I spent Tuesday with the national postal operator, which is refitting its parcel sorting lines. It will tender for a compact air cylinder with a guided plate on its end, to lift, push or stop trays. It needs about 1,000 a year, and the lowest bid that meets the list wins. It expects to pay at most 260 euro each.

**Duty**
- Stroke 20 mm; lifts 25 kg upright on 6 bar with at least 40% of the thrust left. Supply 10 bar at most, proof test 15.
- 500 mm/s with the plate bare, 100 mm/s with 25 kg. Their valve's throttles set this, and their stop circuit vents both sides.
- 197 N sideways at the plate's face, fully out, with no more than 0.25 mm of free play either way.
- Five million strokes in paper dust, 5 to 40 °C, on dry air without added oil. It works behind a guard.
- It signals "plate down" to a 24 V input through a three-pin M8 plug, pins 1 and 4. Fitters below the frame must also see it.

**Room**
- 145 mm wide, 55 mm deep, plate face at most 70 mm above the frame when down. Valve and cables have another 30 mm in front.
- The frame is 8 mm plate, which may be cut open, with 15 mm free behind it.
- At most 1.8 kg.

**Connections**
- Frame: four M6 on 82 x 34 mm, two 5 mm dowels 56 mm apart in line with the back pair.
- Tooling: four M6 on 66 x 33 mm, two 5 mm dowels 66 mm apart on the centre line.
- Their five-port valve, on the front: two 3 mm ports 6.5 mm apart, and two M3 screws on a diagonal round them, 25.5 mm across and 7.5 mm up.
- Their brackets hang on M3 square nuts in slots, on all four sides.

The tender also asks for seals from the open trade, changed by the operator's own fitters with hand tools.

# The design

**1. The lift sets the bore**

The 25 kg payload and about 0.7 kg of moving parts weigh 252 N. A 32 mm bore gives 80.4 N per bar, so 482 N at 6 bar, and 48% is left. A 25 mm bore gives 295 N and leaves 14%, which fails. A 40 mm bore passes but uses 56% more air per stroke. With a 16 mm rod the pull is 362 N at 6 bar. At 10 bar the push is 804 N.

**2. One block, with three rods in a row**

A bought cylinder in a guide housing is the first alternative. A 45 mm square barrel inside 6 mm walls is 57 mm deep, over the 55 allowed, and there are two housings to pay for. So the piston runs in the body itself.

Guides in front of and behind the bore would need 37 mm for the circlip groove and 25 for each wiper, 87 mm before any wall. They go left and right instead, 95 mm apart, in a body of 130 x 48 mm.

Aluminium 6063-T6 keeps the unit below 1.5 kg; the same body in steel would add 1.1 kg and break the limit. The price aim decides for an extrusion: the die gives the switch recess, its rail and eight nut slots, which would otherwise be milled on every piece.

**3. Every millimetre of height is counted**

- Two covers with their circlips, and the boss on one of them: 19 mm
- Piston, magnet space, holder and two bumpers: 14 mm
- Stroke: 20 mm

That makes a body 53 mm high. A 1 mm gap and an 8 mm plate bring the face to 62 mm. Circlips hold the covers because their grooves are cut in the bore's own set-up; screwed covers would need tapped holes at both ends.

**4. Plain guides carry the side load**

Each guide is sized for half of 197 N. Fully out, the face is 48.5 mm from the middle of a 30 mm bush, so the peak pressure is 98.5 / (18 x 30) x (1 + 6 x 48.5 / 30) = 2 MPa. Oil-soaked sintered bronze usually takes about 10 MPa, and 1.8 MPa m/s of pressure times speed, against 1 here at 500 mm/s. Ball bushes would need hardened shafts and better protection from dust, and would cost more.

The rods are 18 mm C45, hard chromed. With 0.08 mm of play before the chrome is counted, the face moves 0.04 + 33.5 x 0.08 / 30 = 0.13 mm, or 0.17 mm at the plate's ends.

The rods are 76 mm long. Down, they stand 14 mm out of the rear face and 6 mm below the frame, where a fitter sees them. Up, they end 6 mm inside the body and still fill the bushes.

**5. A plate joint without a spanner gap**

The piston rod must not turn while its M8 bolt is tightened. Spanner flats below the plate would use most of the 8 mm of height in hand. Instead, the rod's tip has two flats, 11 mm across, in a slot 2.5 mm deep in the plate's underside. The bolt head sits in a pocket 4 mm deep, which leaves a 1.5 mm web. A standard head would stand proud, so the bolt is a special with a 3.5 mm head.

At 15 N m the flats could see about 250 MPa (an estimate). 6061 aluminium yields at about 270 MPa, which leaves hardly any margin, so the plate is quenched and tempered 42CrMo4. The 9 mm bolt hole and the longer slot let the piston rod find its line between the guides.

**6. The piston carries the signal**

A neodymium ring magnet sits on the piston's hub, a PTFE wear ring round it, and a holder shuts both in. The hub is 3 mm long and the rings 2.8, so the M6 screw clamps only metal. One reed switch on the rail reads the magnet through the aluminium. The recess faces 45° forward, so the switch stays inside the body's outline.

**7. Stopping within the gap**

The bare plate at 500 mm/s brings 0.7 x 0.5² / 2 = 0.09 J; the full load at 100 mm/s brings 0.13 J. A urethane bumper on each side of the piston is designed for 0.29 J on top of full thrust. It should then give 0.4 mm, so the stop force is 2 x (0.29 + 804 x 0.0004) / 0.0004 = 3.1 kN. The plate still clears the body by 0.6 mm. A circlip groove bears this on 113 mm², at 27 MPa.

**8. Air gets in, and seals pass unhurt**

The valve's ports lead to two drillings along the stroke, each closed by a pressed ball. A crescent slot joins each drilling to its chamber. At 500 mm/s the air passes a 3 mm port at 57 m/s.

Both bore ends step from 35 to 33 to 32 mm, with cones between. The piston seal, 32.8 mm across when fitted, passes groove and slot untouched and first meets the last cone.

**Making, at 1,000 a year**

- Body: extruded, sawn, milled from both ends and the valve face, honed, hard anodised for wear on dry air.
- Tool plate: sawn from flat bar, milled, blackened.
- Guide rods and piston rod: turned, ground, hard chromed; the guides' press ends stay bare.
- Plate bolt: turned and threaded, its head milled, zinc plated.
- Piston, holder and covers: turned from aluminium 6061-T6; the rod cover is threaded for its bush, and both covers are anodised.
- Rod bush: phosphor bronze, turned, threaded and slotted. Wear ring: turned PTFE, slit.
- Bumpers: moulded TPU, one mould for both ends.
- Bought: guide bushes, wipers, seals, O-rings, magnet, circlips, balls, switch with lead and M8 plug, cable tie, screws, nuts and washers.

**Assembly**

1. Press balls, guide bushes and wipers into the body.
2. Build the piston with its seal, O-ring, rod, magnet, wear ring, holder, screw (5 N m) and bumpers.
3. Grease the bore and push the piston in from the plate's end.
4. Put the rod seal into its cover and screw the bush in behind it, to 3 N m with a drop of low-strength thread locker. Add the O-ring; fit cover and circlip.
5. Press the guide rods into the plate in a squaring jig. Slide them in until the slot sits on the flats.
6. Tighten the plate bolt to 15 N m with thread locker, retracted, so that the rods align.
7. Fit the rear cover with its O-ring, then its circlip; test for leaks.
8. Slide switch and tie into their slots, set the switch, and tie the 2.6 mm lead.

For service, with the tool off, the plate and its guides lift off after one bolt. With the upper circlip out, the piston rod draws piston and cover out together, while the body stays on the frame. Soft jaws then hold the cover by its nose, and a flat bar across the rod bush's two slots unscrews it. A pressed bush would shut the seal in and make the whole cover the spare. The new seal, 20.5 mm across its lips, passes inside the thread's 20.9.

**Check against the brief**

- Stroke 20 mm: met. Lift: met, 48% of the thrust left before friction, which may use 37 N and is to be measured.
- 10 bar working, 15 bar proof: to be tested; the piston and rod seals are rated at 16.
- Speeds: to be tested. The full load at 500 mm/s would bring 3.2 J, far outside the bumper's 0.29, so the throttles must be set.
- Side load: met in the guide bushes, at 2 MPa. The piston rod's bush has less play (0.06 mm before chrome, against 0.08) and may take a share, which is to be tested. Free play: met when new, 0.17 mm at the plate's ends against 0.25; what wear adds is to be measured in the endurance test.
- Five million strokes in dust, on dry air: to be tested. The guides have wipers; the piston rod has only its seal and the plate above it. 5 to 40 °C: met, as NBR and TPU serve from about -20 to 80 °C and the guides' pitch shifts only 0.02 mm against the body.
- Signal of "down": to be tested, once the switch is set to the magnet. Plug: met, M8 with three pins, the switch on 1 and 4. Sight of it: met, with 6 mm of rod showing below the frame.
- Room: met, 130 x 48 mm, face at 62 mm, rods 6 mm into the 15 behind the frame. In front, the tie's screw stands out 6.4 mm and the lead's loop roughly twice that, within the 30 allowed.
- Mass: met, below 1.5 kg by estimate.
- Frame, tool, valve and bracket connections: met, as given.
- Seals by hand tools: met for the piston seal, the rod seal behind its screwed bush, and the O-rings, though the rear cover's ring needs the body off the frame. Changing the pressed guide wipers by hand is to be tested. That the open trade stocks each seal's size has to be confirmed.
- Price: not costed; quotes for 1,000 a year must be set against the 260 euro before the offer. The extruded body, plain bushes, circlips and trade seals serve it.

Weak spots: nothing holds a lifted load when the air is vented, and it sinks. If the vent bypasses the throttles, 25 kg can land with up to 5 J, against the bumper's 0.29; the operator must be asked, and such a vent needs its own throttle. The plate closes on the body with the full pull, so the unit relies on the machine's guard. The offer and the fitting instructions must therefore make two conditions, which the operator has yet to accept: opening the guard has to trip the stop circuit, and a load still up is propped before anyone reaches under it. The wall between circlip groove and switch rail is only about 1 mm; its stress at the 3.1 kN stop has to be worked out before release. The magnet holder and the covers' nose roots work near their estimated fatigue limits at the rated stop, and need an endurance test; the screwed rod bush stiffens its cover less than a pressed one would.

design.py (build123d, millimetres) builds the pieces and their assembly, and ends with product, the parts list, where each made piece names the folder of its shop programs. Its other words: bodies: what moves as one, the first standing still; joins: how the copies of a body hold; joints: a tree, each at 0 in the pose drawn; flexible: thin and springy; stops: copies that meet at the end of a range; cables: drawn only; order: each copy with the way it comes from, and how far; show: about six seconds of the product at work; stands: false if it is held, hung or bolted down; mounted: what a wall, door or bench holds; carries: the load of its use; yearly: how many are made in a year; spec: the ratings, loads, sizes and flows of such a product; drives: what moves each axis; tools: tool points with their payload.

FILE: design.py
import math

from build123d import *


# Cylinder
BORE = 32
HONED_D = BORE + 0.05  # honed to Ra 0.2; its hard coat closes it to the middle of H9
STROKE = 20
ROD_D = 16
ROD_PLAY = 0.06  # off the piston rod before its chrome
PILOT_PLAY = 0.06  # off each centring spigot
SQUEEZE = 0.25  # of each sealing lip
LEAD_IN, EDGE = 0.5, 0.3  # chamfers
DRILL_POINT = 140
POINT_SLOPE = 1 / math.tan(math.radians(DRILL_POINT / 2))

# Body: an extrusion; its heights count from the rear face
BODY_L, BODY_W, BODY_H = 130, 48, 53
CORNER = 2
DIE_R = 0.4  # the extrusion's least radius
SLOT_MOUTH, SLOT_DEPTH = 3.4, 4.8  # T-slots for M3 square nuts, JIS B 1163
SLOT_W, SLOT_LIP = 6, 1.5  # behind the mouth
SIDE_SLOT_PITCH = 104
END_SLOT_PITCH = 20.5
RECESS_ANGLE = -45  # the switch recess faces this way from the bore
RECESS_FLOOR, RECESS_WALL = 19, 13  # from the bore's axis: outward, and across
RECESS_X, RECESS_CORNER, RECESS_R = 34.5, 1.5, 1  # its right edge; the chamfer there; its fillets
RAIL_W, RAIL_LIP = 8.6, 1.2
RAIL_TOP, RAIL_FLOOR = 24, 19.5  # from the bore's axis
GUIDE_PITCH = 95
GUIDE_SEAT_DEPTH = 34.5  # to the bush's shoulder
GUIDE_ROOM_D = 20  # behind the bush
MOUNT_X, MOUNT_Y = 82, 34  # four M6 in the rear face
MOUNT_D, MOUNT_DEPTH = 6, 12
MOUNT_DRILL, MOUNT_DRILL_DEPTH = 5, 15
DOWEL_D, DOWEL_DRILL = 5, 4.8  # H7 holes for ISO 2338 pins, two in the rear face and two in the plate
BASE_DOWEL_X, BASE_DOWEL_DEPTH, BASE_DOWEL_DRILL_DEPTH = 56, 8, 10  # in line with the two back M6

# Both ends of the bore step down, so that each seal passes grooves and slots untouched and first meets a cone
CLIP_BORE_D, CLIP_EDGE = 35, 3
CLIP_GROOVE_D, CLIP_GROOVE_W = 37, 1.6  # for DIN 472 35 x 1.5
STEP_DEPTH = 5.6  # the cover's flange lies here
SEAT_D, SEAT_DEPTH = 33, 11.5  # the cover's O-ring seals here
SEAT_MOUTH_D, SEAT_LEAD_ANGLE = 33.8, 30  # the fitted O-ring is 33.6 across
BORE_LEAD_ANGLE = 20  # from the seat into the bore; the fitted piston seal is 32.8 across

# Valve pad and air passages
PAD_X, PAD_Z = -23.5, 25.5  # midway between the ports
PORT_D, PORT_PITCH = 3, 6.5
PAD_SCREW_X, PAD_SCREW_Z = 25.5, 7.5  # two M3 on a diagonal
PAD_SCREW_D, PAD_SINK_D = 3, 3.8
PAD_THREAD_DEPTH, PAD_DRILL, PAD_DRILL_DEPTH = 6, 2.5, 7.5
EXTEND_Y, RETRACT_Y = 0, -10  # where the passages run along the stroke
AIR_SLOT_D, AIR_SLOT_W, AIR_SLOT_DEPTH = 30, 2.5, 8.7  # a crescent from each cover seat to its passage
OVERRUN = 1.5  # of a drilling past the one that it meets
BALL_D, BALL_SEAT_D, BALL_SEAT_DEPTH = 4, 3.94, 4  # pressed in with sealant; 10 bar pushes it with 12 N
BALL_DRILL, BALL_DRILL_DEPTH = 3.8, 4.6

# Tool plate
PLATE_L, PLATE_W, PLATE_T = 124, 45, 8
PLATE_GAP = 1  # to the body, retracted
TOOL_HOLE_D, TOOL_HOLE_X, TOOL_HOLE_Y = 6, 66, 33  # four M6
BOLT_POCKET_D = 20
BOLT_POCKET_DEPTH = 4
BOLT_HOLE_D = 9  # lets the piston rod find its own line
KEY_SLOT_L, KEY_SLOT_DEPTH, KEY_SLOT_R = 17, 2.5, 3  # in the underside: it holds the rod's flats while the bolt is turned
KEY_PLAY = 0.15  # across the flats
HOLE_EDGE = 0.2

# Guides
GUIDE_D, GUIDE_L = 18, 76
GUIDE_PLAY = 0.08  # off each guide rod before its chrome
SPIGOT_D = 16
SPIGOT_PRESS = 0.04  # ground spigot in a bored hole: it takes 9 kN at most to press, and its shoulder bears 17
RELIEF_D, RELIEF_W = 15.6, 1.3  # for the grinding wheel
CENTRE_D, CENTRE_ANGLE = 4, 60
GUIDE_BUSH_D, GUIDE_BUSH_L, GUIDE_BUSH_EDGE = 24, 30, 0.4  # ISO 2795, as pressed in: sold r7 for an H7 seat
WIPER_D, WIPER_H, WIPER_CASE_H = 25, 4, 3  # as pressed in: its case is sold oversize

# Covers
COVER_D, COVER_T = 32.9, 4.4
FLANGE_D, FLANGE_EDGE = 34.8, 0.1  # between the body's step and the circlip
COVER_RING_ID, CORD = 30.5, 1.5  # O-ring
COVER_GROOVE_D, COVER_GROOVE_W, COVER_LAND = 30.6, 1.85, 0.8
NOSE_D, NOSE_H = 23, 3.6  # leaves room to close the circlip
NOSE_R = 0.8  # at the nose's root, which bends each time the piston stops
REAR_POCKET_D, REAR_POCKET_DEPTH = 18, 5.5  # collar and screw stay free when the bumper gives
ROD_BOSS_D, ROD_BOSS_H = 29, 1
ROD_HOLE_D = 16.4
ROD_BUSH_D, ROD_BUSH_L, ROD_BUSH_PITCH = 22, 4.5, 1  # screwed in to 3 N m, so that the rod seal can be changed; the seal passes inside its thread
BUSH_RELIEF_D, BUSH_RELIEF_W = 22.4, 1  # at the end of the cover's thread
BUSH_KEY_W, BUSH_KEY_DEPTH = 2.2, 1.2  # two slots for a flat bar
ROD_SEAL_D, ROD_SEAL_H = 20, 2.6
ROD_SEAL_ROOM = 3  # its pocket is open until the bush is screwed in behind it
CLIP_T, CLIP_B, CLIP_LUG = 1.5, 3.4, 5.4  # circlip: thickness, width at its back and at its lugs
CLIP_HOLE, CLIP_GAP = 2.5, 6.8

# Piston
PISTON_D, PISTON_T = 31.7, 5
PISTON_GROOVE_D, PISTON_GROOVE_W, PISTON_SEAL_W = 26, 2.5, 2
PISTON_SEAL_H = 3.4  # its free section, across the groove's 3
ROD_SOCKET_DEPTH, SCREW_HOLE_D = 1, 6.6
ROD_RING_ID, ROD_RING_POCKET_D, ROD_RING_POCKET_DEPTH = 7, 10.6, 1.15  # O-ring under the rod's end
HUB_H = 3  # longer than magnet and wear ring, so that the screw clamps metal only
MAGNET_D, MAGNET_ID, MAGNET_T = 29, 22, 2.8  # neodymium: 8 mT at the reed when retracted, 1.2 when extended; the hub in it backs the holder under the bumper
WEAR_RING_PLAY, WEAR_RING_T = 0.1, 2.8
WEAR_RING_GAP = 1.5  # takes up the ring's growth when warm
HOLDER_D, HOLDER_T = 31, 2
HOLDER_EDGE = 1  # the chamfer lets the air in behind the piston
HOLDER_PILOT_D, HOLDER_PILOT_H, HOLDER_PILOT_ROOM = 14, 1.5, 0.3
COLLAR_D, COLLAR_H = 17, 1  # keeps the rear bumper on the holder
HEAD_POCKET_D, HEAD_POCKET_DEPTH = 11, 3.5
BUMPER_D, BUMPER_ID, BUMPER_T = 28, 15.6, 2  # urethane, 95 Shore A, stretched over the rod and the holder's neck
VENTS, VENT_W, VENT_DEPTH = 3, 2, 0.8

# Piston rod
ROD_TOP_THREAD, ROD_TOP_DRILL, ROD_TOP_DRILL_DEPTH = 13, 6.8, 15.5  # M8
ROD_END_THREAD, ROD_END_DRILL, ROD_END_DRILL_DEPTH = 9.5, 5, 12  # M6
TIP_D, TIP_LEAD_ANGLE = 15.2, 15  # the tip passes inside the rod seal's free lip, and a cone then opens it
FLATS_AF, FLATS_L = 11, 2.8  # on the tip only: the plate's key

# Screws, washers and nuts
BOLT_D, BOLT_L, BOLT_PITCH = 8, 12, 1.25  # tightened to 15 N m
BOLT_AF, BOLT_DISH_D, BOLT_DISH_DEPTH = 13, 10, 0.3
BOLT_HEAD_H = 3.5  # a low head leaves the plate room for its key slot
BOLT_RELIEF_D, BOLT_RELIEF_W, BOLT_TIP_EDGE = 6.4, 2, 0.8
CAP_D, CAP_L = 6, 16  # ISO 4762, tightened to 5 N m
CAP_HEAD_D, CAP_HEAD_H, CAP_KEY = 10, 6, 5
PAN_D, PAN_L = 3, 8  # ISO 7045, tightened to 0.25 N m on the plastic
PAN_HEAD_D, PAN_HEAD_H, PAN_RIM_H = 5.6, 2.4, 1.1
PAN_CROSS, PAN_CROSS_W = 3.2, 0.7
WASHER_D, WASHER_ID, WASHER_T = 7, 3.2, 0.5  # ISO 7089
LOCK_D, LOCK_ID, LOCK_T, LOCK_GAP = 6.2, 3.1, 0.8, 0.3  # DIN 127 B, as pressed flat
NUT_AF, NUT_T, NUT_EDGE = 5.5, 2.4, 0.1  # JIS B 1163; its plain face bears on the slot's lips

# Reed switch: x across the rail, y along it, z outward; the origin is under its screw
SWITCH_Z = 9.5  # set to the retracted piston's magnet
SWITCH_W, SWITCH_L, SWITCH_H = 7.5, 23.5, 8
SWITCH_SIDE, SWITCH_TAIL = 4.5, 4.5  # from the screw to the case's side, and to its end
SWITCH_AIR = 0.2  # under the case
LUG_W, LUG_T, LUG_R, LUG_END = 8, 2.7, 1, 3.5
GROMMET_D, GROMMET_ID, GROMMET_H = 7.4, 3.4, 8  # the lead is potted in it
GROMMET_DEPTH = 3
LAMP_W, LAMP_L, LAMP_H, LAMP_Y = 4, 9, 2, 4.5

# The switch's lead and the M8 A plug that is moulded on it (IEC 61076-2-104): its z runs from the pins' end to the lead
LEAD_D, LEAD_BEND = 2.6, 9.5  # two cores of 0.15 mm2
PLUG_D, PLUG_L, PLUG_BOOT_D, PLUG_BOOT_L = 9, 32, 5, 10
PLUG_THREAD_D, PLUG_THREAD_L, PLUG_RING_L = 8, 6.5, 4.5
PLUG_CUP_D, PLUG_CUP_DEPTH = 5.6, 7
PIN_D, PIN_L, PIN_CIRCLE, PIN_ANGLES = 1, 5.5, 3.4, (0, 90, 180)  # their uneven places key the plug

# Cable tie for the switch's lead, its strap cut short: the switch's axes
TIE_Z = 21
EYE_D, EYE_T = 6.4, 2.7
TIE_W, TIE_T = 3, 1.1
TIE_HEAD_W, TIE_HEAD_L, TIE_HEAD_H, TIE_HEAD_Y = 4.5, 5, 5, -6.5
TIE_LOOP = (-12, 3.5)  # y, z: where the strap closes round the lead
TIE_TAIL = [(-8.5, 1.5), (-12.5, 4), (-16, 5.2), (-19.5, 4.5)]  # y, z

# Heights above the rear face, retracted
PLATE_Z = BODY_H + PLATE_GAP
GUIDE_Z = PLATE_Z + PLATE_T - GUIDE_L
REAR_COVER_Z = CLIP_EDGE + CLIP_GROOVE_W + COVER_T  # the covers' inner faces
ROD_COVER_Z = BODY_H - REAR_COVER_Z
HOLDER_Z = REAR_COVER_Z + BUMPER_T
HOLDER_HUB_H = BUMPER_T + COLLAR_H
MAGNET_Z = HOLDER_Z + HOLDER_T
PISTON_Z = MAGNET_Z + HUB_H
ROD_Z = PISTON_Z + PISTON_T - ROD_SOCKET_DEPTH
ROD_L = PLATE_Z + KEY_SLOT_DEPTH - ROD_Z
FLANGE_Z = REAR_COVER_Z - STEP_DEPTH  # on a cover, from its inner face
COVER_RING_Z = COVER_LAND + COVER_GROOVE_W / 2
ROD_SEAL_Z = ROD_BUSH_L + ROD_SEAL_ROOM - ROD_BOSS_H  # the seal's heel
BALL_DEPTH = BALL_DRILL_DEPTH + (BALL_DRILL - PORT_D) / 2 * POINT_SLOPE - math.sqrt(BALL_D**2 - PORT_D**2) / 2
BODY_Z = -GUIDE_Z

GUIDES = [(side * GUIDE_PITCH / 2, 0) for side in (-1, 1)]
MOUNTS = [(i * MOUNT_X / 2, j * MOUNT_Y / 2) for i in (-1, 1) for j in (-1, 1)]
TOOL_HOLES = [(i * TOOL_HOLE_X / 2, j * TOOL_HOLE_Y / 2) for i in (-1, 1) for j in (-1, 1)]
DOWELS = [(side * TOOL_HOLE_X / 2, 0) for side in (-1, 1)]
BASE_DOWELS = [(side * BASE_DOWEL_X / 2, MOUNT_Y / 2) for side in (-1, 1)]
PAD_SCREWS = [(PAD_X + side * PAD_SCREW_X / 2, PAD_Z + side * PAD_SCREW_Z / 2) for side in (-1, 1)]
EXTEND = (PAD_X - PORT_PITCH / 2, EXTEND_Y)
RETRACT = (PAD_X + PORT_PITCH / 2, RETRACT_Y)
GROMMET = Vector(SWITCH_SIDE + SWITCH_W / 2, SWITCH_L - SWITCH_TAIL - SWITCH_W / 2, RECESS_FLOOR + SWITCH_AIR - RAIL_TOP + SWITCH_H + GROMMET_H)  # its mouth

UP = (Align.CENTER, Align.CENTER, Align.MIN)
DOWN = (Align.CENTER, Align.CENTER, Align.MAX)
REAR_FACE = Plane((0, 0, 0), x_dir=(1, 0, 0), z_dir=(0, 0, -1))
TOP_FACE = Plane.XY.offset(BODY_H)
FRONT_FACE = Plane.XZ.offset(BODY_W / 2)


def rims(part, d, z):
    """The round edges of diameter d at height z."""
    return part.edges().filter_by(GeomType.CIRCLE).filter_by(lambda e: abs(2 * e.radius - d) < 1e-3 and abs(e.arc_center.Z - z) < 1e-3)


def drilled(d, depth):
    """A blind drilling from the origin toward -z, with the drill's point."""
    with BuildPart() as hole:
        with BuildSketch(Plane.XZ):
            Polygon((0, 0), (0, -depth - d / 2 * POINT_SLOPE), (d / 2, -depth), (d / 2, 0), align=None)
        revolve(axis=Axis.Z)
    return hole.part


def seat(d, depth, lead):
    """A flat-bottomed hole from the origin toward -z, with a lead-in chamfer."""
    with BuildPart() as hole:
        with BuildSketch(Plane.XZ):
            Polygon((0, 0), (0, -depth), (d / 2, -depth), (d / 2, -lead), (d / 2 + lead, 0), align=None)
        revolve(axis=Axis.Z)
    return hole.part


def outer_groove(d, root, w, z):
    """The ring that a groove of width w, centred at z, takes from a disc of diameter d."""
    with BuildPart() as ring:
        with Locations((0, 0, z)):
            Cylinder(d / 2, w)
            Cylinder(root / 2, w, mode=Mode.SUBTRACT)
    return ring.part


def cone_length(large, small, angle):
    """The length of a lead-in between two diameters, at an angle to its axis."""
    return (large - small) / 2 / math.tan(math.radians(angle))


def bore_end():
    """One end of the bore, from the origin toward -z: circlip groove, step, cover seat and the two lead-ins."""
    clip, groove, seat_r, groove_end = CLIP_BORE_D / 2, CLIP_GROOVE_D / 2, SEAT_D / 2, CLIP_EDGE + CLIP_GROOVE_W
    ring_lead = STEP_DEPTH + cone_length(SEAT_MOUTH_D, SEAT_D, SEAT_LEAD_ANGLE)
    piston_lead = SEAT_DEPTH + cone_length(SEAT_D, BORE, BORE_LEAD_ANGLE)
    with BuildPart() as hole:
        with BuildSketch(Plane.XZ):
            Polygon((0, 0), (0, -piston_lead), (BORE / 2, -piston_lead), (seat_r, -SEAT_DEPTH), (seat_r, -ring_lead), (SEAT_MOUTH_D / 2, -STEP_DEPTH),
                    (clip, -STEP_DEPTH), (clip, -groove_end), (groove, -groove_end), (groove, -CLIP_EDGE), (clip, -CLIP_EDGE), (clip, -LEAD_IN),
                    (clip + LEAD_IN, 0), align=None)
        revolve(axis=Axis.Z)
    return hole.part


def air_slot_centre(passage):
    """The middle of the crescent that reaches a passage's axis."""
    centre = Vector(*passage) - Vector(*passage).normalized() * (AIR_SLOT_D / 2)
    return centre.X, centre.Y


def envelope():
    """The body's outline without its slots and recess."""
    with BuildSketch() as outline:
        Rectangle(BODY_L, BODY_W)
        chamfer(outline.vertices(), CORNER)
    return outline.sketch


def t_slot(lip, depth):
    """A slot that opens toward +x, with its mouth at the origin."""
    with BuildSketch() as slot:
        Rectangle(2 * lip, SLOT_MOUTH)
        with Locations((-(lip + depth) / 2, 0)):
            Rectangle(depth - lip, SLOT_W)
    return slot.sketch


def body_profile():
    """The outline of the extrusion."""
    turn = Rot(0, 0, RECESS_ANGLE)
    a = math.radians(RECESS_ANGLE)
    mouth = (RECESS_FLOOR + BODY_W / 2 * math.sin(a)) / math.cos(a), -BODY_W / 2
    root = (turn * Pos(RECESS_FLOOR, RECESS_WALL)).position
    knee = RECESS_X, root.Y + (RECESS_X - root.X) * math.tan(a)
    with BuildSketch() as profile:
        add(envelope())
        Polygon(mouth, (RECESS_X + RECESS_CORNER, -BODY_W / 2), (RECESS_X, RECESS_CORNER - BODY_W / 2), knee, (root.X, root.Y), align=None, mode=Mode.SUBTRACT)
        with Locations(turn * Pos(RAIL_TOP, 0)):  # the switch rail
            Rectangle(RAIL_TOP - BORE / 2, RAIL_W, align=(Align.MAX, Align.CENTER))
            add(t_slot(RAIL_LIP, RAIL_TOP - RAIL_FLOOR), mode=Mode.SUBTRACT)
        sides = [Location((i * SIDE_SLOT_PITCH / 2, j * BODY_W / 2), j * 90) for i in (-1, 1) for j in (-1, 1)]
        ends = [Location((i * BODY_L / 2, j * END_SLOT_PITCH / 2), 90 - i * 90) for i in (-1, 1) for j in (-1, 1)]
        with Locations(*sides, *ends):
            add(t_slot(SLOT_LIP, SLOT_DEPTH), mode=Mode.SUBTRACT)
        corners = [Vector(v) for v in profile.vertices()]
        valleys = [root, Vector(*knee), (turn * Pos(RECESS_FLOOR, -RAIL_W / 2)).position]
        fillet([v for v in profile.vertices() if any((Vector(v) - p).length < 1e-3 for p in valleys)], RECESS_R)
        fillet([v for v in profile.vertices() if any((Vector(v) - p).length < 1e-3 for p in corners)], DIE_R)
    return profile.sketch


def make_body():
    with BuildPart() as body:
        extrude(envelope(), BODY_H)
        chamfer(body.edges().filter_by(Plane.XY), EDGE)
        extrude(body_profile(), BODY_H, mode=Mode.INTERSECT)
        Cylinder(HONED_D / 2, BODY_H, align=UP, mode=Mode.SUBTRACT)
        with Locations(REAR_FACE, TOP_FACE):
            add(bore_end(), mode=Mode.SUBTRACT)
        with Locations(TOP_FACE), Locations(*GUIDES):  # wiper seats, bush seats, room for the rods
            add(seat(WIPER_D, WIPER_H, EDGE), mode=Mode.SUBTRACT)
            Cylinder(GUIDE_BUSH_D / 2, GUIDE_SEAT_DEPTH, align=DOWN, mode=Mode.SUBTRACT)
        chamfer(rims(body, GUIDE_BUSH_D, BODY_H - WIPER_H), EDGE)
        with Locations(REAR_FACE):
            with Locations(*GUIDES):
                CounterSinkHole(GUIDE_ROOM_D / 2, GUIDE_ROOM_D / 2 + EDGE, BODY_H, 90)
            with Locations(*MOUNTS):
                CounterSinkHole(MOUNT_D / 2, MOUNT_D / 2 + EDGE, MOUNT_DEPTH, 90)
                add(drilled(MOUNT_DRILL, MOUNT_DRILL_DEPTH), mode=Mode.SUBTRACT)
        with Locations(*[Location(place, (180, 0, 0)) for place in BASE_DOWELS]):
            add(seat(DOWEL_D, BASE_DOWEL_DEPTH, LEAD_IN), mode=Mode.SUBTRACT)
            add(drilled(DOWEL_DRILL, BASE_DOWEL_DRILL_DEPTH), mode=Mode.SUBTRACT)
        with Locations(FRONT_FACE), Locations(*PAD_SCREWS):
            CounterSinkHole(PAD_SCREW_D / 2, PAD_SINK_D / 2, PAD_THREAD_DEPTH, 90)
            add(drilled(PAD_DRILL, PAD_DRILL_DEPTH), mode=Mode.SUBTRACT)
        for (x, y), rear in ((EXTEND, True), (RETRACT, False)):
            with Locations(FRONT_FACE), Locations((x, PAD_Z)):  # port
                add(drilled(PORT_D, BODY_W / 2 + y + OVERRUN), mode=Mode.SUBTRACT)
            with Locations(Location((x, y, 0), (180, 0, 0)) if rear else Location((x, y, BODY_H))):  # passage and ball seat
                add(drilled(PORT_D, (PAD_Z if rear else BODY_H - PAD_Z) + 2 * OVERRUN), mode=Mode.SUBTRACT)
                add(drilled(BALL_DRILL, BALL_DRILL_DEPTH), mode=Mode.SUBTRACT)
                add(seat(BALL_SEAT_D, BALL_SEAT_DEPTH, EDGE), mode=Mode.SUBTRACT)
            with BuildSketch(Plane.XY.offset(AIR_SLOT_DEPTH if rear else BODY_H - AIR_SLOT_DEPTH - AIR_SLOT_W)):  # air slot
                SlotCenterPoint(Vector(air_slot_centre((x, y))) / 2, (0, 0), AIR_SLOT_D)
            extrude(amount=AIR_SLOT_W, mode=Mode.SUBTRACT)
    return body.part


def make_tool_plate():
    with BuildPart() as plate:
        Box(PLATE_L, PLATE_W, PLATE_T, align=UP)
        chamfer(plate.edges().filter_by(Axis.Z), EDGE)
        chamfer(plate.edges().filter_by(Plane.XY), EDGE)
        with Locations((0, 0, PLATE_T)):
            add(seat(BOLT_POCKET_D, BOLT_POCKET_DEPTH, EDGE), mode=Mode.SUBTRACT)
            Hole(BOLT_HOLE_D / 2)
            with Locations(*GUIDES):
                CounterSinkHole(SPIGOT_D / 2, SPIGOT_D / 2 + LEAD_IN, counter_sink_angle=90)
            with Locations(*TOOL_HOLES):
                CounterSinkHole(TOOL_HOLE_D / 2, TOOL_HOLE_D / 2 + HOLE_EDGE, counter_sink_angle=90)
            with Locations(*DOWELS):
                CounterSinkHole(DOWEL_D / 2, DOWEL_D / 2 + LEAD_IN, counter_sink_angle=90)
        with BuildSketch():
            RectangleRounded(KEY_SLOT_L, FLATS_AF + KEY_PLAY, KEY_SLOT_R)
        extrude(amount=KEY_SLOT_DEPTH, mode=Mode.SUBTRACT)
        underside = plate.faces().sort_by(Axis.Z)[0]
        chamfer([edge for hole in underside.inner_wires() for edge in hole.edges()], HOLE_EDGE)
    return plate.part


def make_guide_rod():
    shaft, spigot = GUIDE_D - GUIDE_PLAY, SPIGOT_D + SPIGOT_PRESS
    with BuildPart() as rod:
        Cylinder(shaft / 2, GUIDE_L - PLATE_T, align=UP)
        Cylinder(spigot / 2, GUIDE_L, align=UP)
        chamfer(rims(rod, shaft, 0), LEAD_IN)
        chamfer(rims(rod, spigot, GUIDE_L), EDGE)
        add(outer_groove(GUIDE_D, RELIEF_D, RELIEF_W, GUIDE_L - PLATE_T + RELIEF_W / 2), mode=Mode.SUBTRACT)
        with Locations(REAR_FACE, Plane.XY.offset(GUIDE_L)):  # centres for grinding
            Cone(0, CENTRE_D / 2, CENTRE_D / 2 / math.tan(math.radians(CENTRE_ANGLE / 2)), align=DOWN, mode=Mode.SUBTRACT)
    return rod.part


def make_piston_rod():
    shaft, tip_z = ROD_D - ROD_PLAY, ROD_L - FLATS_L
    with BuildPart() as rod:
        with BuildSketch(Plane.XZ):
            Polygon((0, 0), (shaft / 2, 0), (shaft / 2, tip_z - cone_length(shaft, TIP_D, TIP_LEAD_ANGLE)), (TIP_D / 2, tip_z), (TIP_D / 2, ROD_L), (0, ROD_L), align=None)
        revolve(axis=Axis.Z)
        chamfer(rims(rod, shaft, 0) + rims(rod, TIP_D, ROD_L), EDGE)
        with Locations((0, 0, ROD_L)), PolarLocations(FLATS_AF / 2, 2, start_angle=90):
            Box(ROD_D, ROD_D, FLATS_L, align=(Align.MIN, Align.CENTER, Align.MAX), mode=Mode.SUBTRACT)
        with Locations((0, 0, ROD_L)):
            CounterSinkHole(BOLT_D / 2, BOLT_D / 2 + HOLE_EDGE, ROD_TOP_THREAD, 90)
            add(drilled(ROD_TOP_DRILL, ROD_TOP_DRILL_DEPTH), mode=Mode.SUBTRACT)
        with Locations(REAR_FACE):
            CounterSinkHole(CAP_D / 2, CAP_D / 2 + HOLE_EDGE, ROD_END_THREAD, 90)
            add(drilled(ROD_END_DRILL, ROD_END_DRILL_DEPTH), mode=Mode.SUBTRACT)
    return rod.part


def make_piston():
    hub = MAGNET_ID - PILOT_PLAY
    with BuildPart() as piston:
        Cylinder(PISTON_D / 2, PISTON_T, align=UP)
        chamfer(piston.edges().filter_by(GeomType.CIRCLE), EDGE)
        add(outer_groove(PISTON_D, PISTON_GROOVE_D, PISTON_GROOVE_W, PISTON_T / 2), mode=Mode.SUBTRACT)
        Cylinder(hub / 2, HUB_H, align=DOWN)
        chamfer(rims(piston, hub, -HUB_H), EDGE)
        with Locations((0, 0, PISTON_T)):
            add(seat(ROD_D, ROD_SOCKET_DEPTH, EDGE), mode=Mode.SUBTRACT)
            CounterBoreHole(SCREW_HOLE_D / 2, ROD_RING_POCKET_D / 2, ROD_SOCKET_DEPTH + ROD_RING_POCKET_DEPTH)
        with Locations(REAR_FACE.offset(HUB_H)):
            add(seat(HOLDER_PILOT_D, HOLDER_PILOT_H + HOLDER_PILOT_ROOM, EDGE), mode=Mode.SUBTRACT)
    return piston.part


def make_magnet_holder():
    pilot = HOLDER_PILOT_D - PILOT_PLAY
    with BuildPart() as holder:
        Cylinder(HOLDER_D / 2, HOLDER_T, align=UP)
        chamfer(rims(holder, HOLDER_D, 0), HOLDER_EDGE)
        Cylinder(pilot / 2, HOLDER_T + HOLDER_PILOT_H, align=UP)
        Cylinder(COLLAR_D / 2, HOLDER_HUB_H, align=DOWN)
        add(outer_groove(COLLAR_D, ROD_D, BUMPER_T, -BUMPER_T / 2), mode=Mode.SUBTRACT)  # the bumper's neck
        chamfer(rims(holder, pilot, HOLDER_T + HOLDER_PILOT_H) + rims(holder, COLLAR_D, -HOLDER_HUB_H), EDGE)
        with Locations(REAR_FACE.offset(HOLDER_HUB_H)):
            CounterBoreHole(SCREW_HOLE_D / 2, HEAD_POCKET_D / 2, HEAD_POCKET_DEPTH)
    return holder.part


def cover_blank():
    """What both covers share, from the inner face outward: spigot with its O-ring groove, flange, nose."""
    with BuildPart() as cover:
        Cylinder(COVER_D / 2, COVER_T, align=UP)
        with Locations((0, 0, FLANGE_Z)):
            Cylinder(FLANGE_D / 2, COVER_T - FLANGE_Z, align=UP)
        Cylinder(NOSE_D / 2, COVER_T + NOSE_H, align=UP)
        fillet(rims(cover, NOSE_D, COVER_T), NOSE_R)
        chamfer(rims(cover, COVER_D, 0) + rims(cover, NOSE_D, COVER_T + NOSE_H), EDGE)
        chamfer(rims(cover, FLANGE_D, FLANGE_Z) + rims(cover, FLANGE_D, COVER_T), FLANGE_EDGE)
        add(outer_groove(COVER_D, COVER_GROOVE_D, COVER_GROOVE_W, COVER_RING_Z), mode=Mode.SUBTRACT)
    return cover.part


def make_rod_cover():
    with BuildPart() as cover:
        add(cover_blank())
        Cylinder(ROD_BOSS_D / 2, ROD_BOSS_H, align=DOWN)  # the air passes round this boss
        chamfer(rims(cover, ROD_BOSS_D, -ROD_BOSS_H), EDGE)
        with Locations(REAR_FACE.offset(ROD_BOSS_H)):
            add(seat(ROD_BUSH_D, ROD_BUSH_L, EDGE), mode=Mode.SUBTRACT)
            CounterBoreHole(ROD_HOLE_D / 2, ROD_SEAL_D / 2, ROD_BUSH_L + ROD_SEAL_ROOM)
        with Locations((0, 0, ROD_BUSH_L - ROD_BOSS_H)):  # the threading tool runs out here
            Cylinder(BUSH_RELIEF_D / 2, BUSH_RELIEF_W, align=DOWN, mode=Mode.SUBTRACT)
        chamfer(rims(cover, ROD_SEAL_D, ROD_BUSH_L - ROD_BOSS_H) + rims(cover, ROD_HOLE_D, COVER_T + NOSE_H), HOLE_EDGE)
    return cover.part


def make_rear_cover():
    with BuildPart() as cover:
        add(cover_blank())
        with Locations(REAR_FACE):  # room for the holder's collar and the screw's head
            add(seat(REAR_POCKET_D, REAR_POCKET_DEPTH, EDGE), mode=Mode.SUBTRACT)
    return cover.part


def make_rod_bush():
    with BuildPart() as bush:
        Cylinder(ROD_BUSH_D / 2, ROD_BUSH_L, align=UP)
        Hole(ROD_D / 2)
        chamfer(bush.edges().filter_by(GeomType.CIRCLE), EDGE)
        Box(2 * ROD_BUSH_D, BUSH_KEY_W, BUSH_KEY_DEPTH, align=UP, mode=Mode.SUBTRACT)  # both slots
    return bush.part


def make_wear_ring():
    with BuildPart() as ring:
        Cylinder((BORE - WEAR_RING_PLAY) / 2, WEAR_RING_T, align=UP)
        Hole((MAGNET_D + PILOT_PLAY) / 2)
        chamfer(rims(ring, BORE - WEAR_RING_PLAY, WEAR_RING_T), EDGE)
        Box(BORE, WEAR_RING_GAP, WEAR_RING_T, align=(Align.MIN, Align.CENTER, Align.MIN), mode=Mode.SUBTRACT)
    return ring.part


def make_bumper():
    with BuildPart() as bumper:
        Cylinder(BUMPER_D / 2, BUMPER_T, align=UP)
        Hole(BUMPER_ID / 2)
        with Locations((0, 0, BUMPER_T)), PolarLocations(BUMPER_D / 2, VENTS):  # let the air under the seated face
            Box(BUMPER_D / 2, VENT_W, VENT_DEPTH, align=DOWN, mode=Mode.SUBTRACT)
    return bumper.part


def make_guide_bush():
    with BuildPart() as bush:
        Cylinder(GUIDE_BUSH_D / 2, GUIDE_BUSH_L, align=UP)
        Hole(GUIDE_D / 2)
        chamfer(bush.edges().filter_by(GeomType.CIRCLE), GUIDE_BUSH_EDGE)
    return bush.part


def make_guide_wiper():
    lip, rim = (GUIDE_D - GUIDE_PLAY) / 2, WIPER_D / 2
    w = rim - lip
    with BuildPart() as wiper:
        with BuildSketch(Plane.XZ):
            Polygon((lip + 0.3 * w, 0), (rim - EDGE, 0), (rim, EDGE), (rim, WIPER_CASE_H), (lip + 0.7 * w, WIPER_CASE_H), (lip + 0.6 * w, WIPER_H / 2),
                    (lip + 0.2 * w, WIPER_H), (lip - SQUEEZE, WIPER_H), (lip - SQUEEZE, WIPER_H - EDGE), (lip + 0.3 * w, WIPER_H / 3), align=None)
        revolve(axis=Axis.Z)
    return wiper.part


def make_rod_seal():
    r, h = (ROD_D - ROD_PLAY) / 2, ROD_SEAL_H
    w = ROD_SEAL_D / 2 - r
    with BuildPart() as seal:
        with BuildSketch(Plane.XZ):  # a U-cup: the heel on z = 0, the lips open toward the pressure
            Polygon((r + 0.1 * w, 0), (r + 0.9 * w, 0), (r + w + SQUEEZE, 0.8 * h), (r + 0.9 * w, h), (r + 0.7 * w, h), (r + 0.5 * w, 0.5 * h),
                    (r + 0.3 * w, h), (r + 0.1 * w, h), (r - SQUEEZE, 0.8 * h), align=None)
        revolve(axis=Axis.Z)
    return seal.part


def make_piston_seal():
    with BuildPart() as seal:
        with BuildSketch(Plane.XZ), Locations(((BORE + PISTON_GROOVE_D) / 4, 0)):
            SlotOverall(PISTON_SEAL_H, PISTON_SEAL_W)
        revolve(axis=Axis.Z)
    return seal.part


def make_cover_o_ring():
    with BuildPart() as ring:
        Torus((COVER_RING_ID + CORD) / 2, CORD / 2)
    return ring.part


def make_piston_o_ring():
    with BuildPart() as ring:
        Torus((ROD_RING_ID + CORD) / 2, CORD / 2)
    return ring.part


def make_magnet():
    with BuildPart() as magnet:
        Cylinder(MAGNET_D / 2, MAGNET_T, align=UP)
        Hole(MAGNET_ID / 2)
        chamfer(magnet.edges().filter_by(GeomType.CIRCLE), EDGE)
    return magnet.part


def make_circlip():
    outer = CLIP_GROOVE_D / 2
    reach, across = outer - CLIP_LUG + CLIP_HOLE, CLIP_GAP / 2 + CLIP_HOLE
    turn = math.asin(across / reach)
    with BuildPart() as ring:
        with BuildSketch() as flat:
            Circle(outer + CLIP_B)
            with Locations((0, -0.2 * CLIP_B)):  # off centre: the ring thins toward its lugs
                Circle(outer - 0.8 * CLIP_B, mode=Mode.SUBTRACT)
            with Locations(Rot(0, 0, math.degrees(turn))), Locations((-CLIP_GAP / 4, -outer)):
                Rectangle(2 * CLIP_HOLE + CLIP_GAP / 2, 2 * CLIP_LUG)
            mirror(about=Plane.YZ)
            Circle(outer, mode=Mode.INTERSECT)
            Rectangle(CLIP_GAP, 2 * outer, align=(Align.CENTER, Align.MAX), mode=Mode.SUBTRACT)
            fillet(flat.vertices(), 0.2 * CLIP_B)
            with Locations(*[(side * across, -reach * math.cos(turn)) for side in (-1, 1)]):  # for the pliers
                Circle(CLIP_HOLE / 2, mode=Mode.SUBTRACT)
        extrude(amount=CLIP_T)
    return ring.part


def make_ball():
    with BuildPart() as ball:
        Sphere(BALL_D / 2)
    return ball.part


def shank(d, length):
    """A screw's thread, drawn plain, from the origin toward -z."""
    with BuildPart() as thread:
        Cylinder(d / 2, length, align=DOWN)
        chamfer(rims(thread, d, -length), 0.08 * d)
    return thread.part


def make_plate_bolt():
    with BuildPart() as bolt:
        with BuildSketch():
            RegularPolygon(BOLT_AF / 2, 6, major_radius=False)
        extrude(amount=BOLT_HEAD_H)
        with Locations((0, 0, BOLT_HEAD_H)):
            Hole(BOLT_DISH_D / 2, BOLT_DISH_DEPTH)
        Cylinder(BOLT_RELIEF_D / 2, BOLT_L, align=DOWN)
        with Locations((0, 0, -BOLT_RELIEF_W)):
            Cylinder(BOLT_D / 2, BOLT_L - BOLT_RELIEF_W, align=DOWN)
        chamfer(rims(bolt, BOLT_D, -BOLT_L), BOLT_TIP_EDGE)
    return bolt.part


def make_piston_screw():
    with BuildPart() as screw:
        Cylinder(CAP_HEAD_D / 2, CAP_HEAD_H, align=UP)
        chamfer(rims(screw, CAP_HEAD_D, CAP_HEAD_H), LEAD_IN)
        with BuildSketch(Plane.XY.offset(CAP_HEAD_H)):
            RegularPolygon(CAP_KEY / 2, 6, major_radius=False)
        extrude(amount=-0.55 * CAP_HEAD_H, mode=Mode.SUBTRACT)
        add(shank(CAP_D, CAP_L))
    return screw.part


def make_slot_screw():
    with BuildPart() as screw:
        Cylinder(PAN_HEAD_D / 2, PAN_HEAD_H, align=UP)
        fillet(rims(screw, PAN_HEAD_D, PAN_HEAD_H), PAN_HEAD_H - PAN_RIM_H)
        for plane in (Plane.XZ, Plane.YZ):  # the cross recess
            with BuildSketch(plane), Locations((0, PAN_HEAD_H)):
                Trapezoid(PAN_CROSS, 0.7 * PAN_HEAD_H, 55, rotation=180, align=(Align.CENTER, Align.MIN))
            extrude(amount=PAN_CROSS_W / 2, both=True, mode=Mode.SUBTRACT)
        add(shank(PAN_D, PAN_L))
    return screw.part


def make_washer():
    with BuildPart() as washer:
        Cylinder(WASHER_D / 2, WASHER_T, align=UP)
        Hole(WASHER_ID / 2)
    return washer.part


def make_spring_washer():
    with BuildPart() as washer:
        Cylinder(LOCK_D / 2, LOCK_T, align=UP)
        Hole(LOCK_ID / 2)
        with Locations(Location((LOCK_D / 2, 0, LOCK_T / 2), (30, 0, 0))):  # the slanting split
            Box(LOCK_D * 0.6, LOCK_GAP, 4 * LOCK_T, mode=Mode.SUBTRACT)
    return washer.part


def make_slot_nut():
    with BuildPart() as nut:
        Box(NUT_AF, NUT_AF, NUT_T, align=UP)
        chamfer(nut.edges().group_by(Axis.Z)[0], EDGE)
        chamfer(nut.edges().group_by(Axis.Z)[-1], NUT_EDGE)
        Hole(PAN_D / 2)
    return nut.part


def make_reed_switch():
    middle, top = GROMMET.X, GROMMET.Z - GROMMET_H
    base = top - SWITCH_H
    with BuildPart() as switch:
        with Locations((middle, SWITCH_L / 2 - SWITCH_TAIL, base)):  # the potted case, beside the rail
            Box(SWITCH_W, SWITCH_L, SWITCH_H, align=UP)
        fillet(switch.edges().filter_by(Axis.Z).group_by(Axis.Y)[-1], SWITCH_W / 3)
        fillet(switch.edges().group_by(Axis.Z)[-1], EDGE)
        with BuildSketch(), Locations(((middle - LUG_END) / 2, 0)):  # the lug, on the rail
            RectangleRounded(middle + LUG_END, LUG_W, LUG_R)
        extrude(amount=LUG_T)
        Hole(SLOT_MOUTH / 2)
        with BuildSketch(Plane.XY.offset(top)), Locations((middle, LAMP_Y)):  # lamp
            RectangleRounded(LAMP_W, LAMP_L, LAMP_W / 4)
        extrude(amount=LAMP_H)
        fillet(switch.edges().group_by(Axis.Z)[-1], LEAD_IN)
        with Locations(GROMMET):
            Cylinder(GROMMET_D / 2, GROMMET_H + LEAD_IN, align=DOWN)
            Hole(GROMMET_ID / 2, GROMMET_DEPTH)
        chamfer(switch.edges().group_by(Axis.Z)[-1], LEAD_IN)
    return switch.part


def make_lead_plug():
    grip_z = PLUG_THREAD_L + PLUG_RING_L
    with BuildPart() as plug:
        with BuildSketch(Plane.XZ):  # thread, ring, grip and boot
            Polygon((0, 0), (PLUG_THREAD_D / 2, 0), (PLUG_THREAD_D / 2, PLUG_THREAD_L), (PLUG_D / 2, PLUG_THREAD_L), (PLUG_D / 2, PLUG_L - PLUG_BOOT_L),
                    (PLUG_BOOT_D / 2, PLUG_L), (0, PLUG_L), align=None)
        revolve(axis=Axis.Z)
        chamfer(rims(plug, PLUG_THREAD_D, 0), EDGE)
        add(outer_groove(PLUG_D, PLUG_THREAD_D, LEAD_IN, grip_z), mode=Mode.SUBTRACT)  # the ring turns here
        Cylinder(PLUG_CUP_D / 2, PLUG_CUP_DEPTH, align=UP, mode=Mode.SUBTRACT)
        with Locations(*[Rot(0, 0, angle) * Pos(PIN_CIRCLE / 2, 0, PLUG_CUP_DEPTH) for angle in PIN_ANGLES]):
            Cylinder(PIN_D / 2, PIN_L, align=DOWN)
    return plug.part


def make_cable_tie():
    with BuildPart() as tie:
        with Locations((0, TIE_HEAD_Y)):  # ratchet head
            Box(TIE_HEAD_W, TIE_HEAD_L, TIE_HEAD_H, align=UP)
        fillet(tie.edges(), LEAD_IN)
        with Locations((0, TIE_HEAD_Y, TIE_HEAD_H)):
            Box(TIE_W + EDGE, TIE_T + EDGE, TIE_HEAD_H, align=DOWN, mode=Mode.SUBTRACT)
        Cylinder(EYE_D / 2, EYE_T, align=UP)  # screw eye and its neck
        Box(TIE_W, -TIE_HEAD_Y - TIE_T, TIE_T, align=(Align.CENTER, Align.MAX, Align.MIN))
        Hole(SLOT_MOUTH / 2)
        with BuildLine(Plane.YZ) as path:  # strap
            Spline(*TIE_TAIL)
        with BuildSketch(Plane(path.line @ 0, x_dir=(1, 0, 0), z_dir=path.line % 0)):
            Rectangle(TIE_W, TIE_T)
        sweep(path=path.line)
        with Locations(Plane.YZ), Locations(TIE_LOOP):
            Cylinder(LEAD_D / 2 + TIE_T, TIE_W)
            Hole(LEAD_D / 2)
    return tie.part


def at(z, x=0, y=0, flipped=False):
    """A place at height z above the body's rear face."""
    return Location((x, y, BODY_Z + z), (180 if flipped else 0, 0, 0))

ABOVE, BELOW, FRONT, BACK, LEFT, RIGHT = [0, 0, 1], [0, 0, -1], [0, -1, 0], [0, 1, 0], [-1, 0, 0], [1, 0, 0]
RAIL_WAY = Vector(1, 0, 0).rotate(Axis.Z, RECESS_ANGLE)
ON_RAIL = Plane(RAIL_WAY * RAIL_TOP + Vector(0, 0, BODY_Z + SWITCH_Z), x_dir=RAIL_WAY.rotate(Axis.Z, 90), z_dir=RAIL_WAY).location
ON_SLOT = Plane((SIDE_SLOT_PITCH / 2, -BODY_W / 2, BODY_Z + TIE_Z), x_dir=(1, 0, 0), z_dir=(0, -1, 0)).location

LEAD_OUT = (ON_RAIL * Pos(GROMMET)).position
LEAD_TIED = (ON_SLOT * Pos(0, *TIE_LOOP)).position
LEAD_X = LEAD_TIED.X + LEAD_BEND
PLUG_END = Vector(LEAD_TIED.X, BODY_W / 2 + PLUG_D, PLUG_D / 2)
PLUG_PLACE = Plane(PLUG_END + Vector(LEFT) * PLUG_L, z_dir=RIGHT).location
LEAD_WAY = [
    (LEAD_OUT - RAIL_WAY * GROMMET_DEPTH, RAIL_WAY),
    (LEAD_OUT, RAIL_WAY),
    (LEAD_OUT + (Vector(RIGHT) - RAIL_WAY.rotate(Axis.Z, 90)) * LEAD_BEND, FRONT),
    (LEAD_TIED + (-17.5, -5.5, 12), (0.2, -0.6, -0.8)),
    (LEAD_TIED + (-12.5, -6.5, 3), (0.6, 0.4, -0.7)),
    (LEAD_TIED, RIGHT),
    (LEAD_TIED + (LEAD_BEND, 0, -LEAD_BEND), BELOW),
    (Vector(LEAD_X, LEAD_TIED.Y + LEAD_BEND, LEAD_TIED.Z - 2 * LEAD_BEND), BACK),
    (Vector(LEAD_X, 0, LEAD_D / 2), BACK),
    (PLUG_END + (LEAD_BEND, -LEAD_BEND, 0), BACK),
    (PLUG_END, LEFT),
]

if __name__ == "__main__":
    guide_rod, guide_bush, guide_wiper = make_guide_rod(), make_guide_bush(), make_guide_wiper()
    bumper, cover_o_ring, circlip, ball = make_bumper(), make_cover_o_ring(), make_circlip(), make_ball()
    washer, spring_washer, slot_screw, slot_nut = make_washer(), make_spring_washer(), make_slot_screw(), make_slot_nut()
    assembly = Compound(children=[
        at(0) * make_body(),  # Body-1
        at(BALL_DEPTH, *EXTEND) * ball,  # Passage ball-1
        at(BODY_H - BALL_DEPTH, *RETRACT) * ball,  # Passage ball-2
        *[at(BODY_H - GUIDE_SEAT_DEPTH, *place) * guide_bush for place in GUIDES],  # Guide bush
        *[at(BODY_H - WIPER_H, *place) * guide_wiper for place in GUIDES],  # Guide wiper
        at(REAR_COVER_Z, flipped=True) * make_rear_cover(),  # Rear cover-1
        at(ROD_COVER_Z) * make_rod_cover(),  # Rod cover-1
        *[at(z) * cover_o_ring for z in (REAR_COVER_Z - COVER_RING_Z, ROD_COVER_Z + COVER_RING_Z)],  # Cover O-ring
        *[at(z) * circlip for z in (REAR_COVER_Z - COVER_T - CLIP_T, ROD_COVER_Z + COVER_T)],  # Circlip
        at(ROD_COVER_Z - ROD_BOSS_H) * make_rod_bush(),  # Rod bush-1
        at(ROD_COVER_Z + ROD_SEAL_Z, flipped=True) * make_rod_seal(),  # Rod seal-1
        at(PISTON_Z) * make_piston(),  # Piston-1
        at(PISTON_Z + PISTON_T / 2) * make_piston_seal(),  # Piston seal-1
        at(ROD_Z - ROD_RING_POCKET_DEPTH / 2) * make_piston_o_ring(),  # Piston O-ring-1
        at(MAGNET_Z) * make_magnet(),  # Magnet-1
        at(MAGNET_Z + WEAR_RING_T, flipped=True) * make_wear_ring(),  # Wear ring-1
        at(HOLDER_Z) * make_magnet_holder(),  # Magnet holder-1
        at(HOLDER_Z - HOLDER_HUB_H + HEAD_POCKET_DEPTH, flipped=True) * make_piston_screw(),  # Piston screw-1
        at(HOLDER_Z, flipped=True) * bumper,  # Bumper-1
        at(PISTON_Z + PISTON_T) * bumper,  # Bumper-2
        at(ROD_Z) * make_piston_rod(),  # Piston rod-1
        at(PLATE_Z) * make_tool_plate(),  # Tool plate-1
        *[at(GUIDE_Z, *place) * guide_rod for place in GUIDES],  # Guide rod
        at(PLATE_Z + PLATE_T - BOLT_POCKET_DEPTH) * make_plate_bolt(),  # Plate bolt-1
        ON_RAIL * make_reed_switch(),  # Reed switch-1
        ON_RAIL * Pos(0, 0, -RAIL_LIP - NUT_T) * slot_nut,  # Slot nut-1
        ON_RAIL * Pos(0, 0, LUG_T) * washer,  # Washer-1
        ON_RAIL * Pos(0, 0, LUG_T + WASHER_T) * spring_washer,  # Spring washer-1
        ON_RAIL * Pos(0, 0, LUG_T + WASHER_T + LOCK_T) * slot_screw,  # Slot screw-1
        ON_SLOT * make_cable_tie(),  # Cable tie-1
        ON_SLOT * Pos(0, 0, -SLOT_LIP - NUT_T) * slot_nut,  # Slot nut-2
        ON_SLOT * Pos(0, 0, EYE_T) * washer,  # Washer-2
        ON_SLOT * Pos(0, 0, EYE_T + WASHER_T) * spring_washer,  # Spring washer-2
        ON_SLOT * Pos(0, 0, EYE_T + WASHER_T + LOCK_T) * slot_screw,  # Slot screw-2
        PLUG_PLACE * make_lead_plug(),  # Lead plug-1
    ])

WORKING_BAR, RATED_BAR = 6, 10
SIDE_LOAD = 197
NEWTONS_A_BAR = math.pi * BORE**2 / 40
PAYLOAD_KG = 25  # half the push at the working pressure
PLATE_TOP = [0, 0, BODY_Z + PLATE_Z + PLATE_T]
ONTO_RAIL = list(-RAIL_WAY)
YELLOW_ZINC = "#b3a06a zinc steel"

product = {
    "name": "Guided compact air cylinder, 32 bore, 20 stroke",
    "yearly": 1000,
    "pieces": {
        "Body": {"folder": "body", "material": "aluminium 6063-T6", "finish": "satin anodised aluminium"},
        "Tool plate": {"folder": "tool_plate", "material": "alloy steel 42CrMo4", "finish": "blackened steel"},  # as sold, quenched and tempered
        "Guide rod": {"folder": "guide_rod", "material": "steel C45", "finish": "chrome"},
        "Piston rod": {"folder": "piston_rod", "material": "steel C45", "finish": "chrome",
                       "threads": [{"male": False, "d": BOLT_D, "pitch": BOLT_PITCH, "from": [0, 0, ROD_L], "to": [0, 0, ROD_L - ROD_TOP_THREAD]}]},
        "Plate bolt": {"folder": "plate_bolt", "material": "alloy steel 42CrMo4", "finish": "zinc steel",  # as sold, quenched and tempered
                       "threads": [{"male": True, "d": BOLT_D, "pitch": BOLT_PITCH, "from": [0, 0, -BOLT_RELIEF_W], "to": [0, 0, -BOLT_L]}]},
        "Piston": {"folder": "piston", "material": "aluminium 6061-T6", "finish": "aluminium"},
        "Magnet holder": {"folder": "magnet_holder", "material": "aluminium 6061-T6", "finish": "aluminium"},
        "Rod cover": {"folder": "rod_cover", "material": "aluminium 6061-T6", "finish": "satin anodised aluminium",
                      "threads": [{"male": False, "d": ROD_BUSH_D, "pitch": ROD_BUSH_PITCH, "from": [0, 0, -ROD_BOSS_H], "to": [0, 0, ROD_BUSH_L - ROD_BOSS_H - BUSH_RELIEF_W]}]},
        "Rear cover": {"folder": "rear_cover", "material": "aluminium 6061-T6", "finish": "satin anodised aluminium"},
        "Rod bush": {"folder": "rod_bush", "material": "phosphor bronze", "finish": "bronze",
                     "threads": [{"male": True, "d": ROD_BUSH_D, "pitch": ROD_BUSH_PITCH, "from": [0, 0, 0], "to": [0, 0, ROD_BUSH_L]}]},
        "Wear ring": {"folder": "wear_ring", "material": "PTFE", "finish": "white plastic"},
        "Bumper": {"folder": "bumper", "material": "TPU", "finish": "black rubber"},
        "Guide bush": {"bought": "sintered bronze bush 18 x 24 x 30", "material": "sintered bronze SINT-A50, oil-soaked", "finish": "bronze", "grams": 38},
        "Guide wiper": {"bought": "wiper ring 18 x 25 x 4, NBR", "material": "rubber NBR", "finish": "black rubber", "grams": 2},  # rubber on a steel case
        "Rod seal": {"bought": "pneumatic rod seal 16 x 20 x 2.6, NBR u-cup, 16 bar", "material": "rubber NBR", "finish": "black rubber", "grams": 0.3},
        "Piston seal": {"bought": "pneumatic piston seal 32 x 26 x 2, NBR, double acting, 16 bar", "material": "rubber NBR", "finish": "black rubber", "grams": 0.7},
        "Cover O-ring": {"bought": "ORING 30.5x1.5", "material": "rubber NBR"},
        "Piston O-ring": {"bought": "ORING 7x1.5", "material": "rubber NBR"},
        "Magnet": {"bought": "ring magnet 29 x 22 x 2.8, magnetised along, neodymium", "material": "neodymium", "finish": "nickel", "grams": 5.8},
        "Circlip": {"bought": "bore circlip DIN 472 35 x 1.5, groove 37 x 1.6", "material": "spring steel", "finish": "blackened spring steel", "grams": 3.3, "flexible": True},
        "Passage ball": {"bought": "BALL 4"},
        "Piston screw": {"bought": "ISO4762 M6x16"},
        "Reed switch": {"bought": "reed auto switch, rail mount, with lamp and potted two-core lead, 24 V 40 mA", "material": "PBT", "finish": "black plastic", "grams": 3},
        "Lead plug": {"bought": "moulded cable plug M8 A, 3 pins, straight, 60 V, 3 A", "material": "TPU", "finish": "black plastic", "grams": 4},
        "Cable tie": {"bought": "cable tie 3 x 100, screw eye M3, nylon, 130 N", "material": "pa66", "finish": "#c2b47c plastic", "grams": 0.2},
        "Slot nut": {"bought": "square nut JIS B 1163 M3, 5.5 x 2.4", "material": "steel", "finish": YELLOW_ZINC, "grams": 0.4,
                     "threads": [{"male": False, "d": PAN_D, "pitch": 0.5, "from": [0, 0, 0], "to": [0, 0, NUT_T]}]},
        "Washer": {"bought": "ISO7089 M3", "finish": YELLOW_ZINC},
        "Spring washer": {"bought": "spring lock washer M3, DIN 127 B, 3.1 x 6.2 x 0.8", "material": "zinc steel", "finish": YELLOW_ZINC, "grams": 0.1},
        "Slot screw": {"bought": "ISO7045 M3x8", "finish": YELLOW_ZINC},
    },
    "bodies": {
        "frame": ["Body-1"],
        "slide": ["Piston-1", "Piston seal-1", "Piston O-ring-1", "Magnet-1", "Wear ring-1", "Magnet holder-1", "Piston screw-1", "Bumper-1", "Bumper-2",
                  "Piston rod-1", "Tool plate-1", "Guide rod-1", "Guide rod-2", "Plate bolt-1"],
    },
    "joins": [
        *[[f"{piece}-{n}", "Body-1", "press"] for piece in ("Passage ball", "Guide bush", "Guide wiper") for n in (1, 2)],
        *[[f"Circlip-{n}", "Body-1", "snap"] for n in (1, 2)],
        *[[f"Guide rod-{n}", "Tool plate-1", "press"] for n in (1, 2)],
        ["Rod bush-1", "Rod cover-1", "glue"],  # low-strength thread locker, which a flat bar in the bush's slots undoes
        ["Bumper-1", "Magnet holder-1", "press"],  # stretched over the collar into the neck
        ["Bumper-2", "Piston rod-1", "press"],  # stretched over the rod
        *[[screw, "Piston rod-1", "glue"] for screw in ("Piston screw-1", "Plate bolt-1")],  # medium thread locker, which a key undoes
    ],
    "joints": [{"name": "stroke", "type": "slide", "on": "frame", "moves": "slide", "at": [0, 0, BODY_Z + PISTON_Z], "axis": ABOVE, "range": [0, STROKE]}],
    "stops": [
        {"joint": "stroke", "at": 0, "between": ["Bumper-1", "Rear cover-1"]},
        {"joint": "stroke", "at": STROKE, "between": ["Bumper-2", "Rod cover-1"]},
    ],
    # These are the pushes; the pull is three quarters of them. The speed is the bare plate's: a bumper takes 0.29 J on top of
    # the full thrust and gives 0.4 mm, so with the full payload the machine's exhaust throttles are set to 100 mm/s (0.13 J)
    "drives": [{"joint": "stroke", "by": ["Body-1", "Piston-1"], "rated": int(WORKING_BAR * NEWTONS_A_BAR), "peak": int(RATED_BAR * NEWTONS_A_BAR), "speed": 500}],
    "tools": [{"on": "Tool plate-1", "at": PLATE_TOP, "payload_kg": PAYLOAD_KG}],
    # Air, 6 bar (10 at most), from the machine's five-port valve on the pad: the left port extends, the right one retracts;
    # the machine's stop button drops its dump valve and vents both, and a lifted load then sinks against the throttles.
    # Bore, rods and seals are greased for life at assembly.
    # 24 V DC, 40 mA at most, from the controller's input to pin 1 of the plug, along the lead's brown core through the reed
    # switch, and back along the blue core to pin 4.
    "cables": [{"d": LEAD_D, "finish": "black rubber", "through": [["frame", list(point), list(way)] for point, way in LEAD_WAY]}],
    "order": [
        {"put": ["Body-1"]},
        {"put": ["Passage ball-1"], "from": BELOW, "travel": 10},
        {"put": ["Passage ball-2"], "from": ABOVE, "travel": 10},
        {"put": ["Guide bush-1", "Guide bush-2"], "from": ABOVE, "travel": 40},
        {"put": ["Guide wiper-1", "Guide wiper-2"], "from": ABOVE, "travel": 10},
        {"group": "piston", "steps": [
            {"put": ["Piston-1"]},
            {"put": ["Piston seal-1"], "from": ABOVE, "travel": 10},
            {"put": ["Piston O-ring-1"], "from": ABOVE, "travel": 10},
            {"put": ["Piston rod-1"], "from": ABOVE, "travel": 10},
            {"put": ["Magnet-1"], "from": BELOW, "travel": 10},
            {"put": ["Wear ring-1"], "from": BELOW, "travel": 10},
            {"put": ["Magnet holder-1"], "from": BELOW, "travel": 10},
            {"put": ["Piston screw-1"], "from": BELOW, "travel": 25},
            {"put": ["Bumper-1"], "from": BELOW, "travel": 10},
            {"put": ["Bumper-2"], "from": ABOVE, "travel": 40},
        ]},
        {"put": ["@piston"], "from": ABOVE, "travel": 55},
        {"group": "rod cover", "steps": [
            {"put": ["Rod cover-1"]},
            {"put": ["Rod seal-1"], "from": BELOW, "travel": 15},
            {"put": ["Rod bush-1"], "from": BELOW, "travel": 10},
            {"put": ["Cover O-ring-2"], "from": BELOW, "travel": 10},
        ]},
        {"put": ["@rod cover"], "from": ABOVE, "travel": 20},
        {"put": ["Circlip-2"], "from": ABOVE, "travel": 10},
        {"group": "plate", "steps": [
            {"put": ["Tool plate-1"]},
            {"put": ["Guide rod-1", "Guide rod-2"], "from": BELOW, "travel": 15},
        ]},
        {"put": ["@plate"], "from": ABOVE, "travel": 75},
        {"put": ["Plate bolt-1"], "from": ABOVE, "travel": 25},
        {"group": "rear cover", "steps": [
            {"put": ["Rear cover-1"]},
            {"put": ["Cover O-ring-1"], "from": ABOVE, "travel": 10},
        ]},
        {"put": ["@rear cover"], "from": BELOW, "travel": 30},
        {"put": ["Circlip-1"], "from": BELOW, "travel": 25},
        {"group": "switch", "steps": [
            {"put": ["Slot screw-1"]},
            {"put": ["Spring washer-1"], "from": ONTO_RAIL, "travel": 10},
            {"put": ["Washer-1"], "from": ONTO_RAIL, "travel": 10},
            {"put": ["Reed switch-1"], "from": ONTO_RAIL, "travel": 20},
            {"put": ["Slot nut-1"], "from": ONTO_RAIL, "travel": 10},
        ]},
        {"put": ["@switch"], "from": BELOW, "travel": 35},
        {"group": "tie", "steps": [
            {"put": ["Slot screw-2"]},
            {"put": ["Spring washer-2"], "from": BACK, "travel": 10},
            {"put": ["Washer-2"], "from": BACK, "travel": 10},
            {"put": ["Cable tie-1"], "from": BACK, "travel": 12},
            {"put": ["Slot nut-2"], "from": BACK, "travel": 10},
        ]},
        {"put": ["@tie"], "from": BELOW, "travel": 30},
        {"put": ["Lead plug-1"], "from": BACK, "travel": 10},
    ],
    "show": [
        {"move": {"stroke": STROKE}, "seconds": 1.5},
        {"move": {"stroke": 0}, "seconds": 1.5},
        {"move": {"stroke": STROKE}, "seconds": 0.8},
        {"move": {"stroke": 0}, "seconds": 0.8},
        {"move": {"stroke": STROKE}, "seconds": 0.7},
        {"move": {"stroke": 0}, "seconds": 0.7},
    ],
    "stands": False,  # bolted by its rear face, behind the machine's guard: the plate closes on the body with the full pull
    "mounted": ["Body-1"],
    "carries": [{"on": ["Tool plate-1"], "newtons": round(9.81 * PAYLOAD_KG)}],
    "spec": {
        "size": [BODY_L, None, GUIDE_L],
        "grams": 1500,
        "loads": [{"in": "Body-1", "bar": RATED_BAR}, {"on": "Tool plate-1", "newtons": SIDE_LOAD, "way": FRONT, "at": PLATE_TOP}],
        "flows": [
            {"of": "air", "bar": RATED_BAR, "bore": 2, "open": {"stroke": 0},
             "in": [EXTEND[0], 1 - BODY_W / 2, BODY_Z + PAD_Z], "out": [0, (SEAT_D + BUMPER_D) / 4, BODY_Z + REAR_COVER_Z + BUMPER_T / 2]},
            {"of": "air", "bar": RATED_BAR, "bore": 2, "open": {"stroke": 0},
             "in": [RETRACT[0], 1 - BODY_W / 2, BODY_Z + PAD_Z], "out": [0, (BORE + ROD_D) / 4, BODY_Z + ROD_COVER_Z - STROKE / 2]},
        ],
    },
}
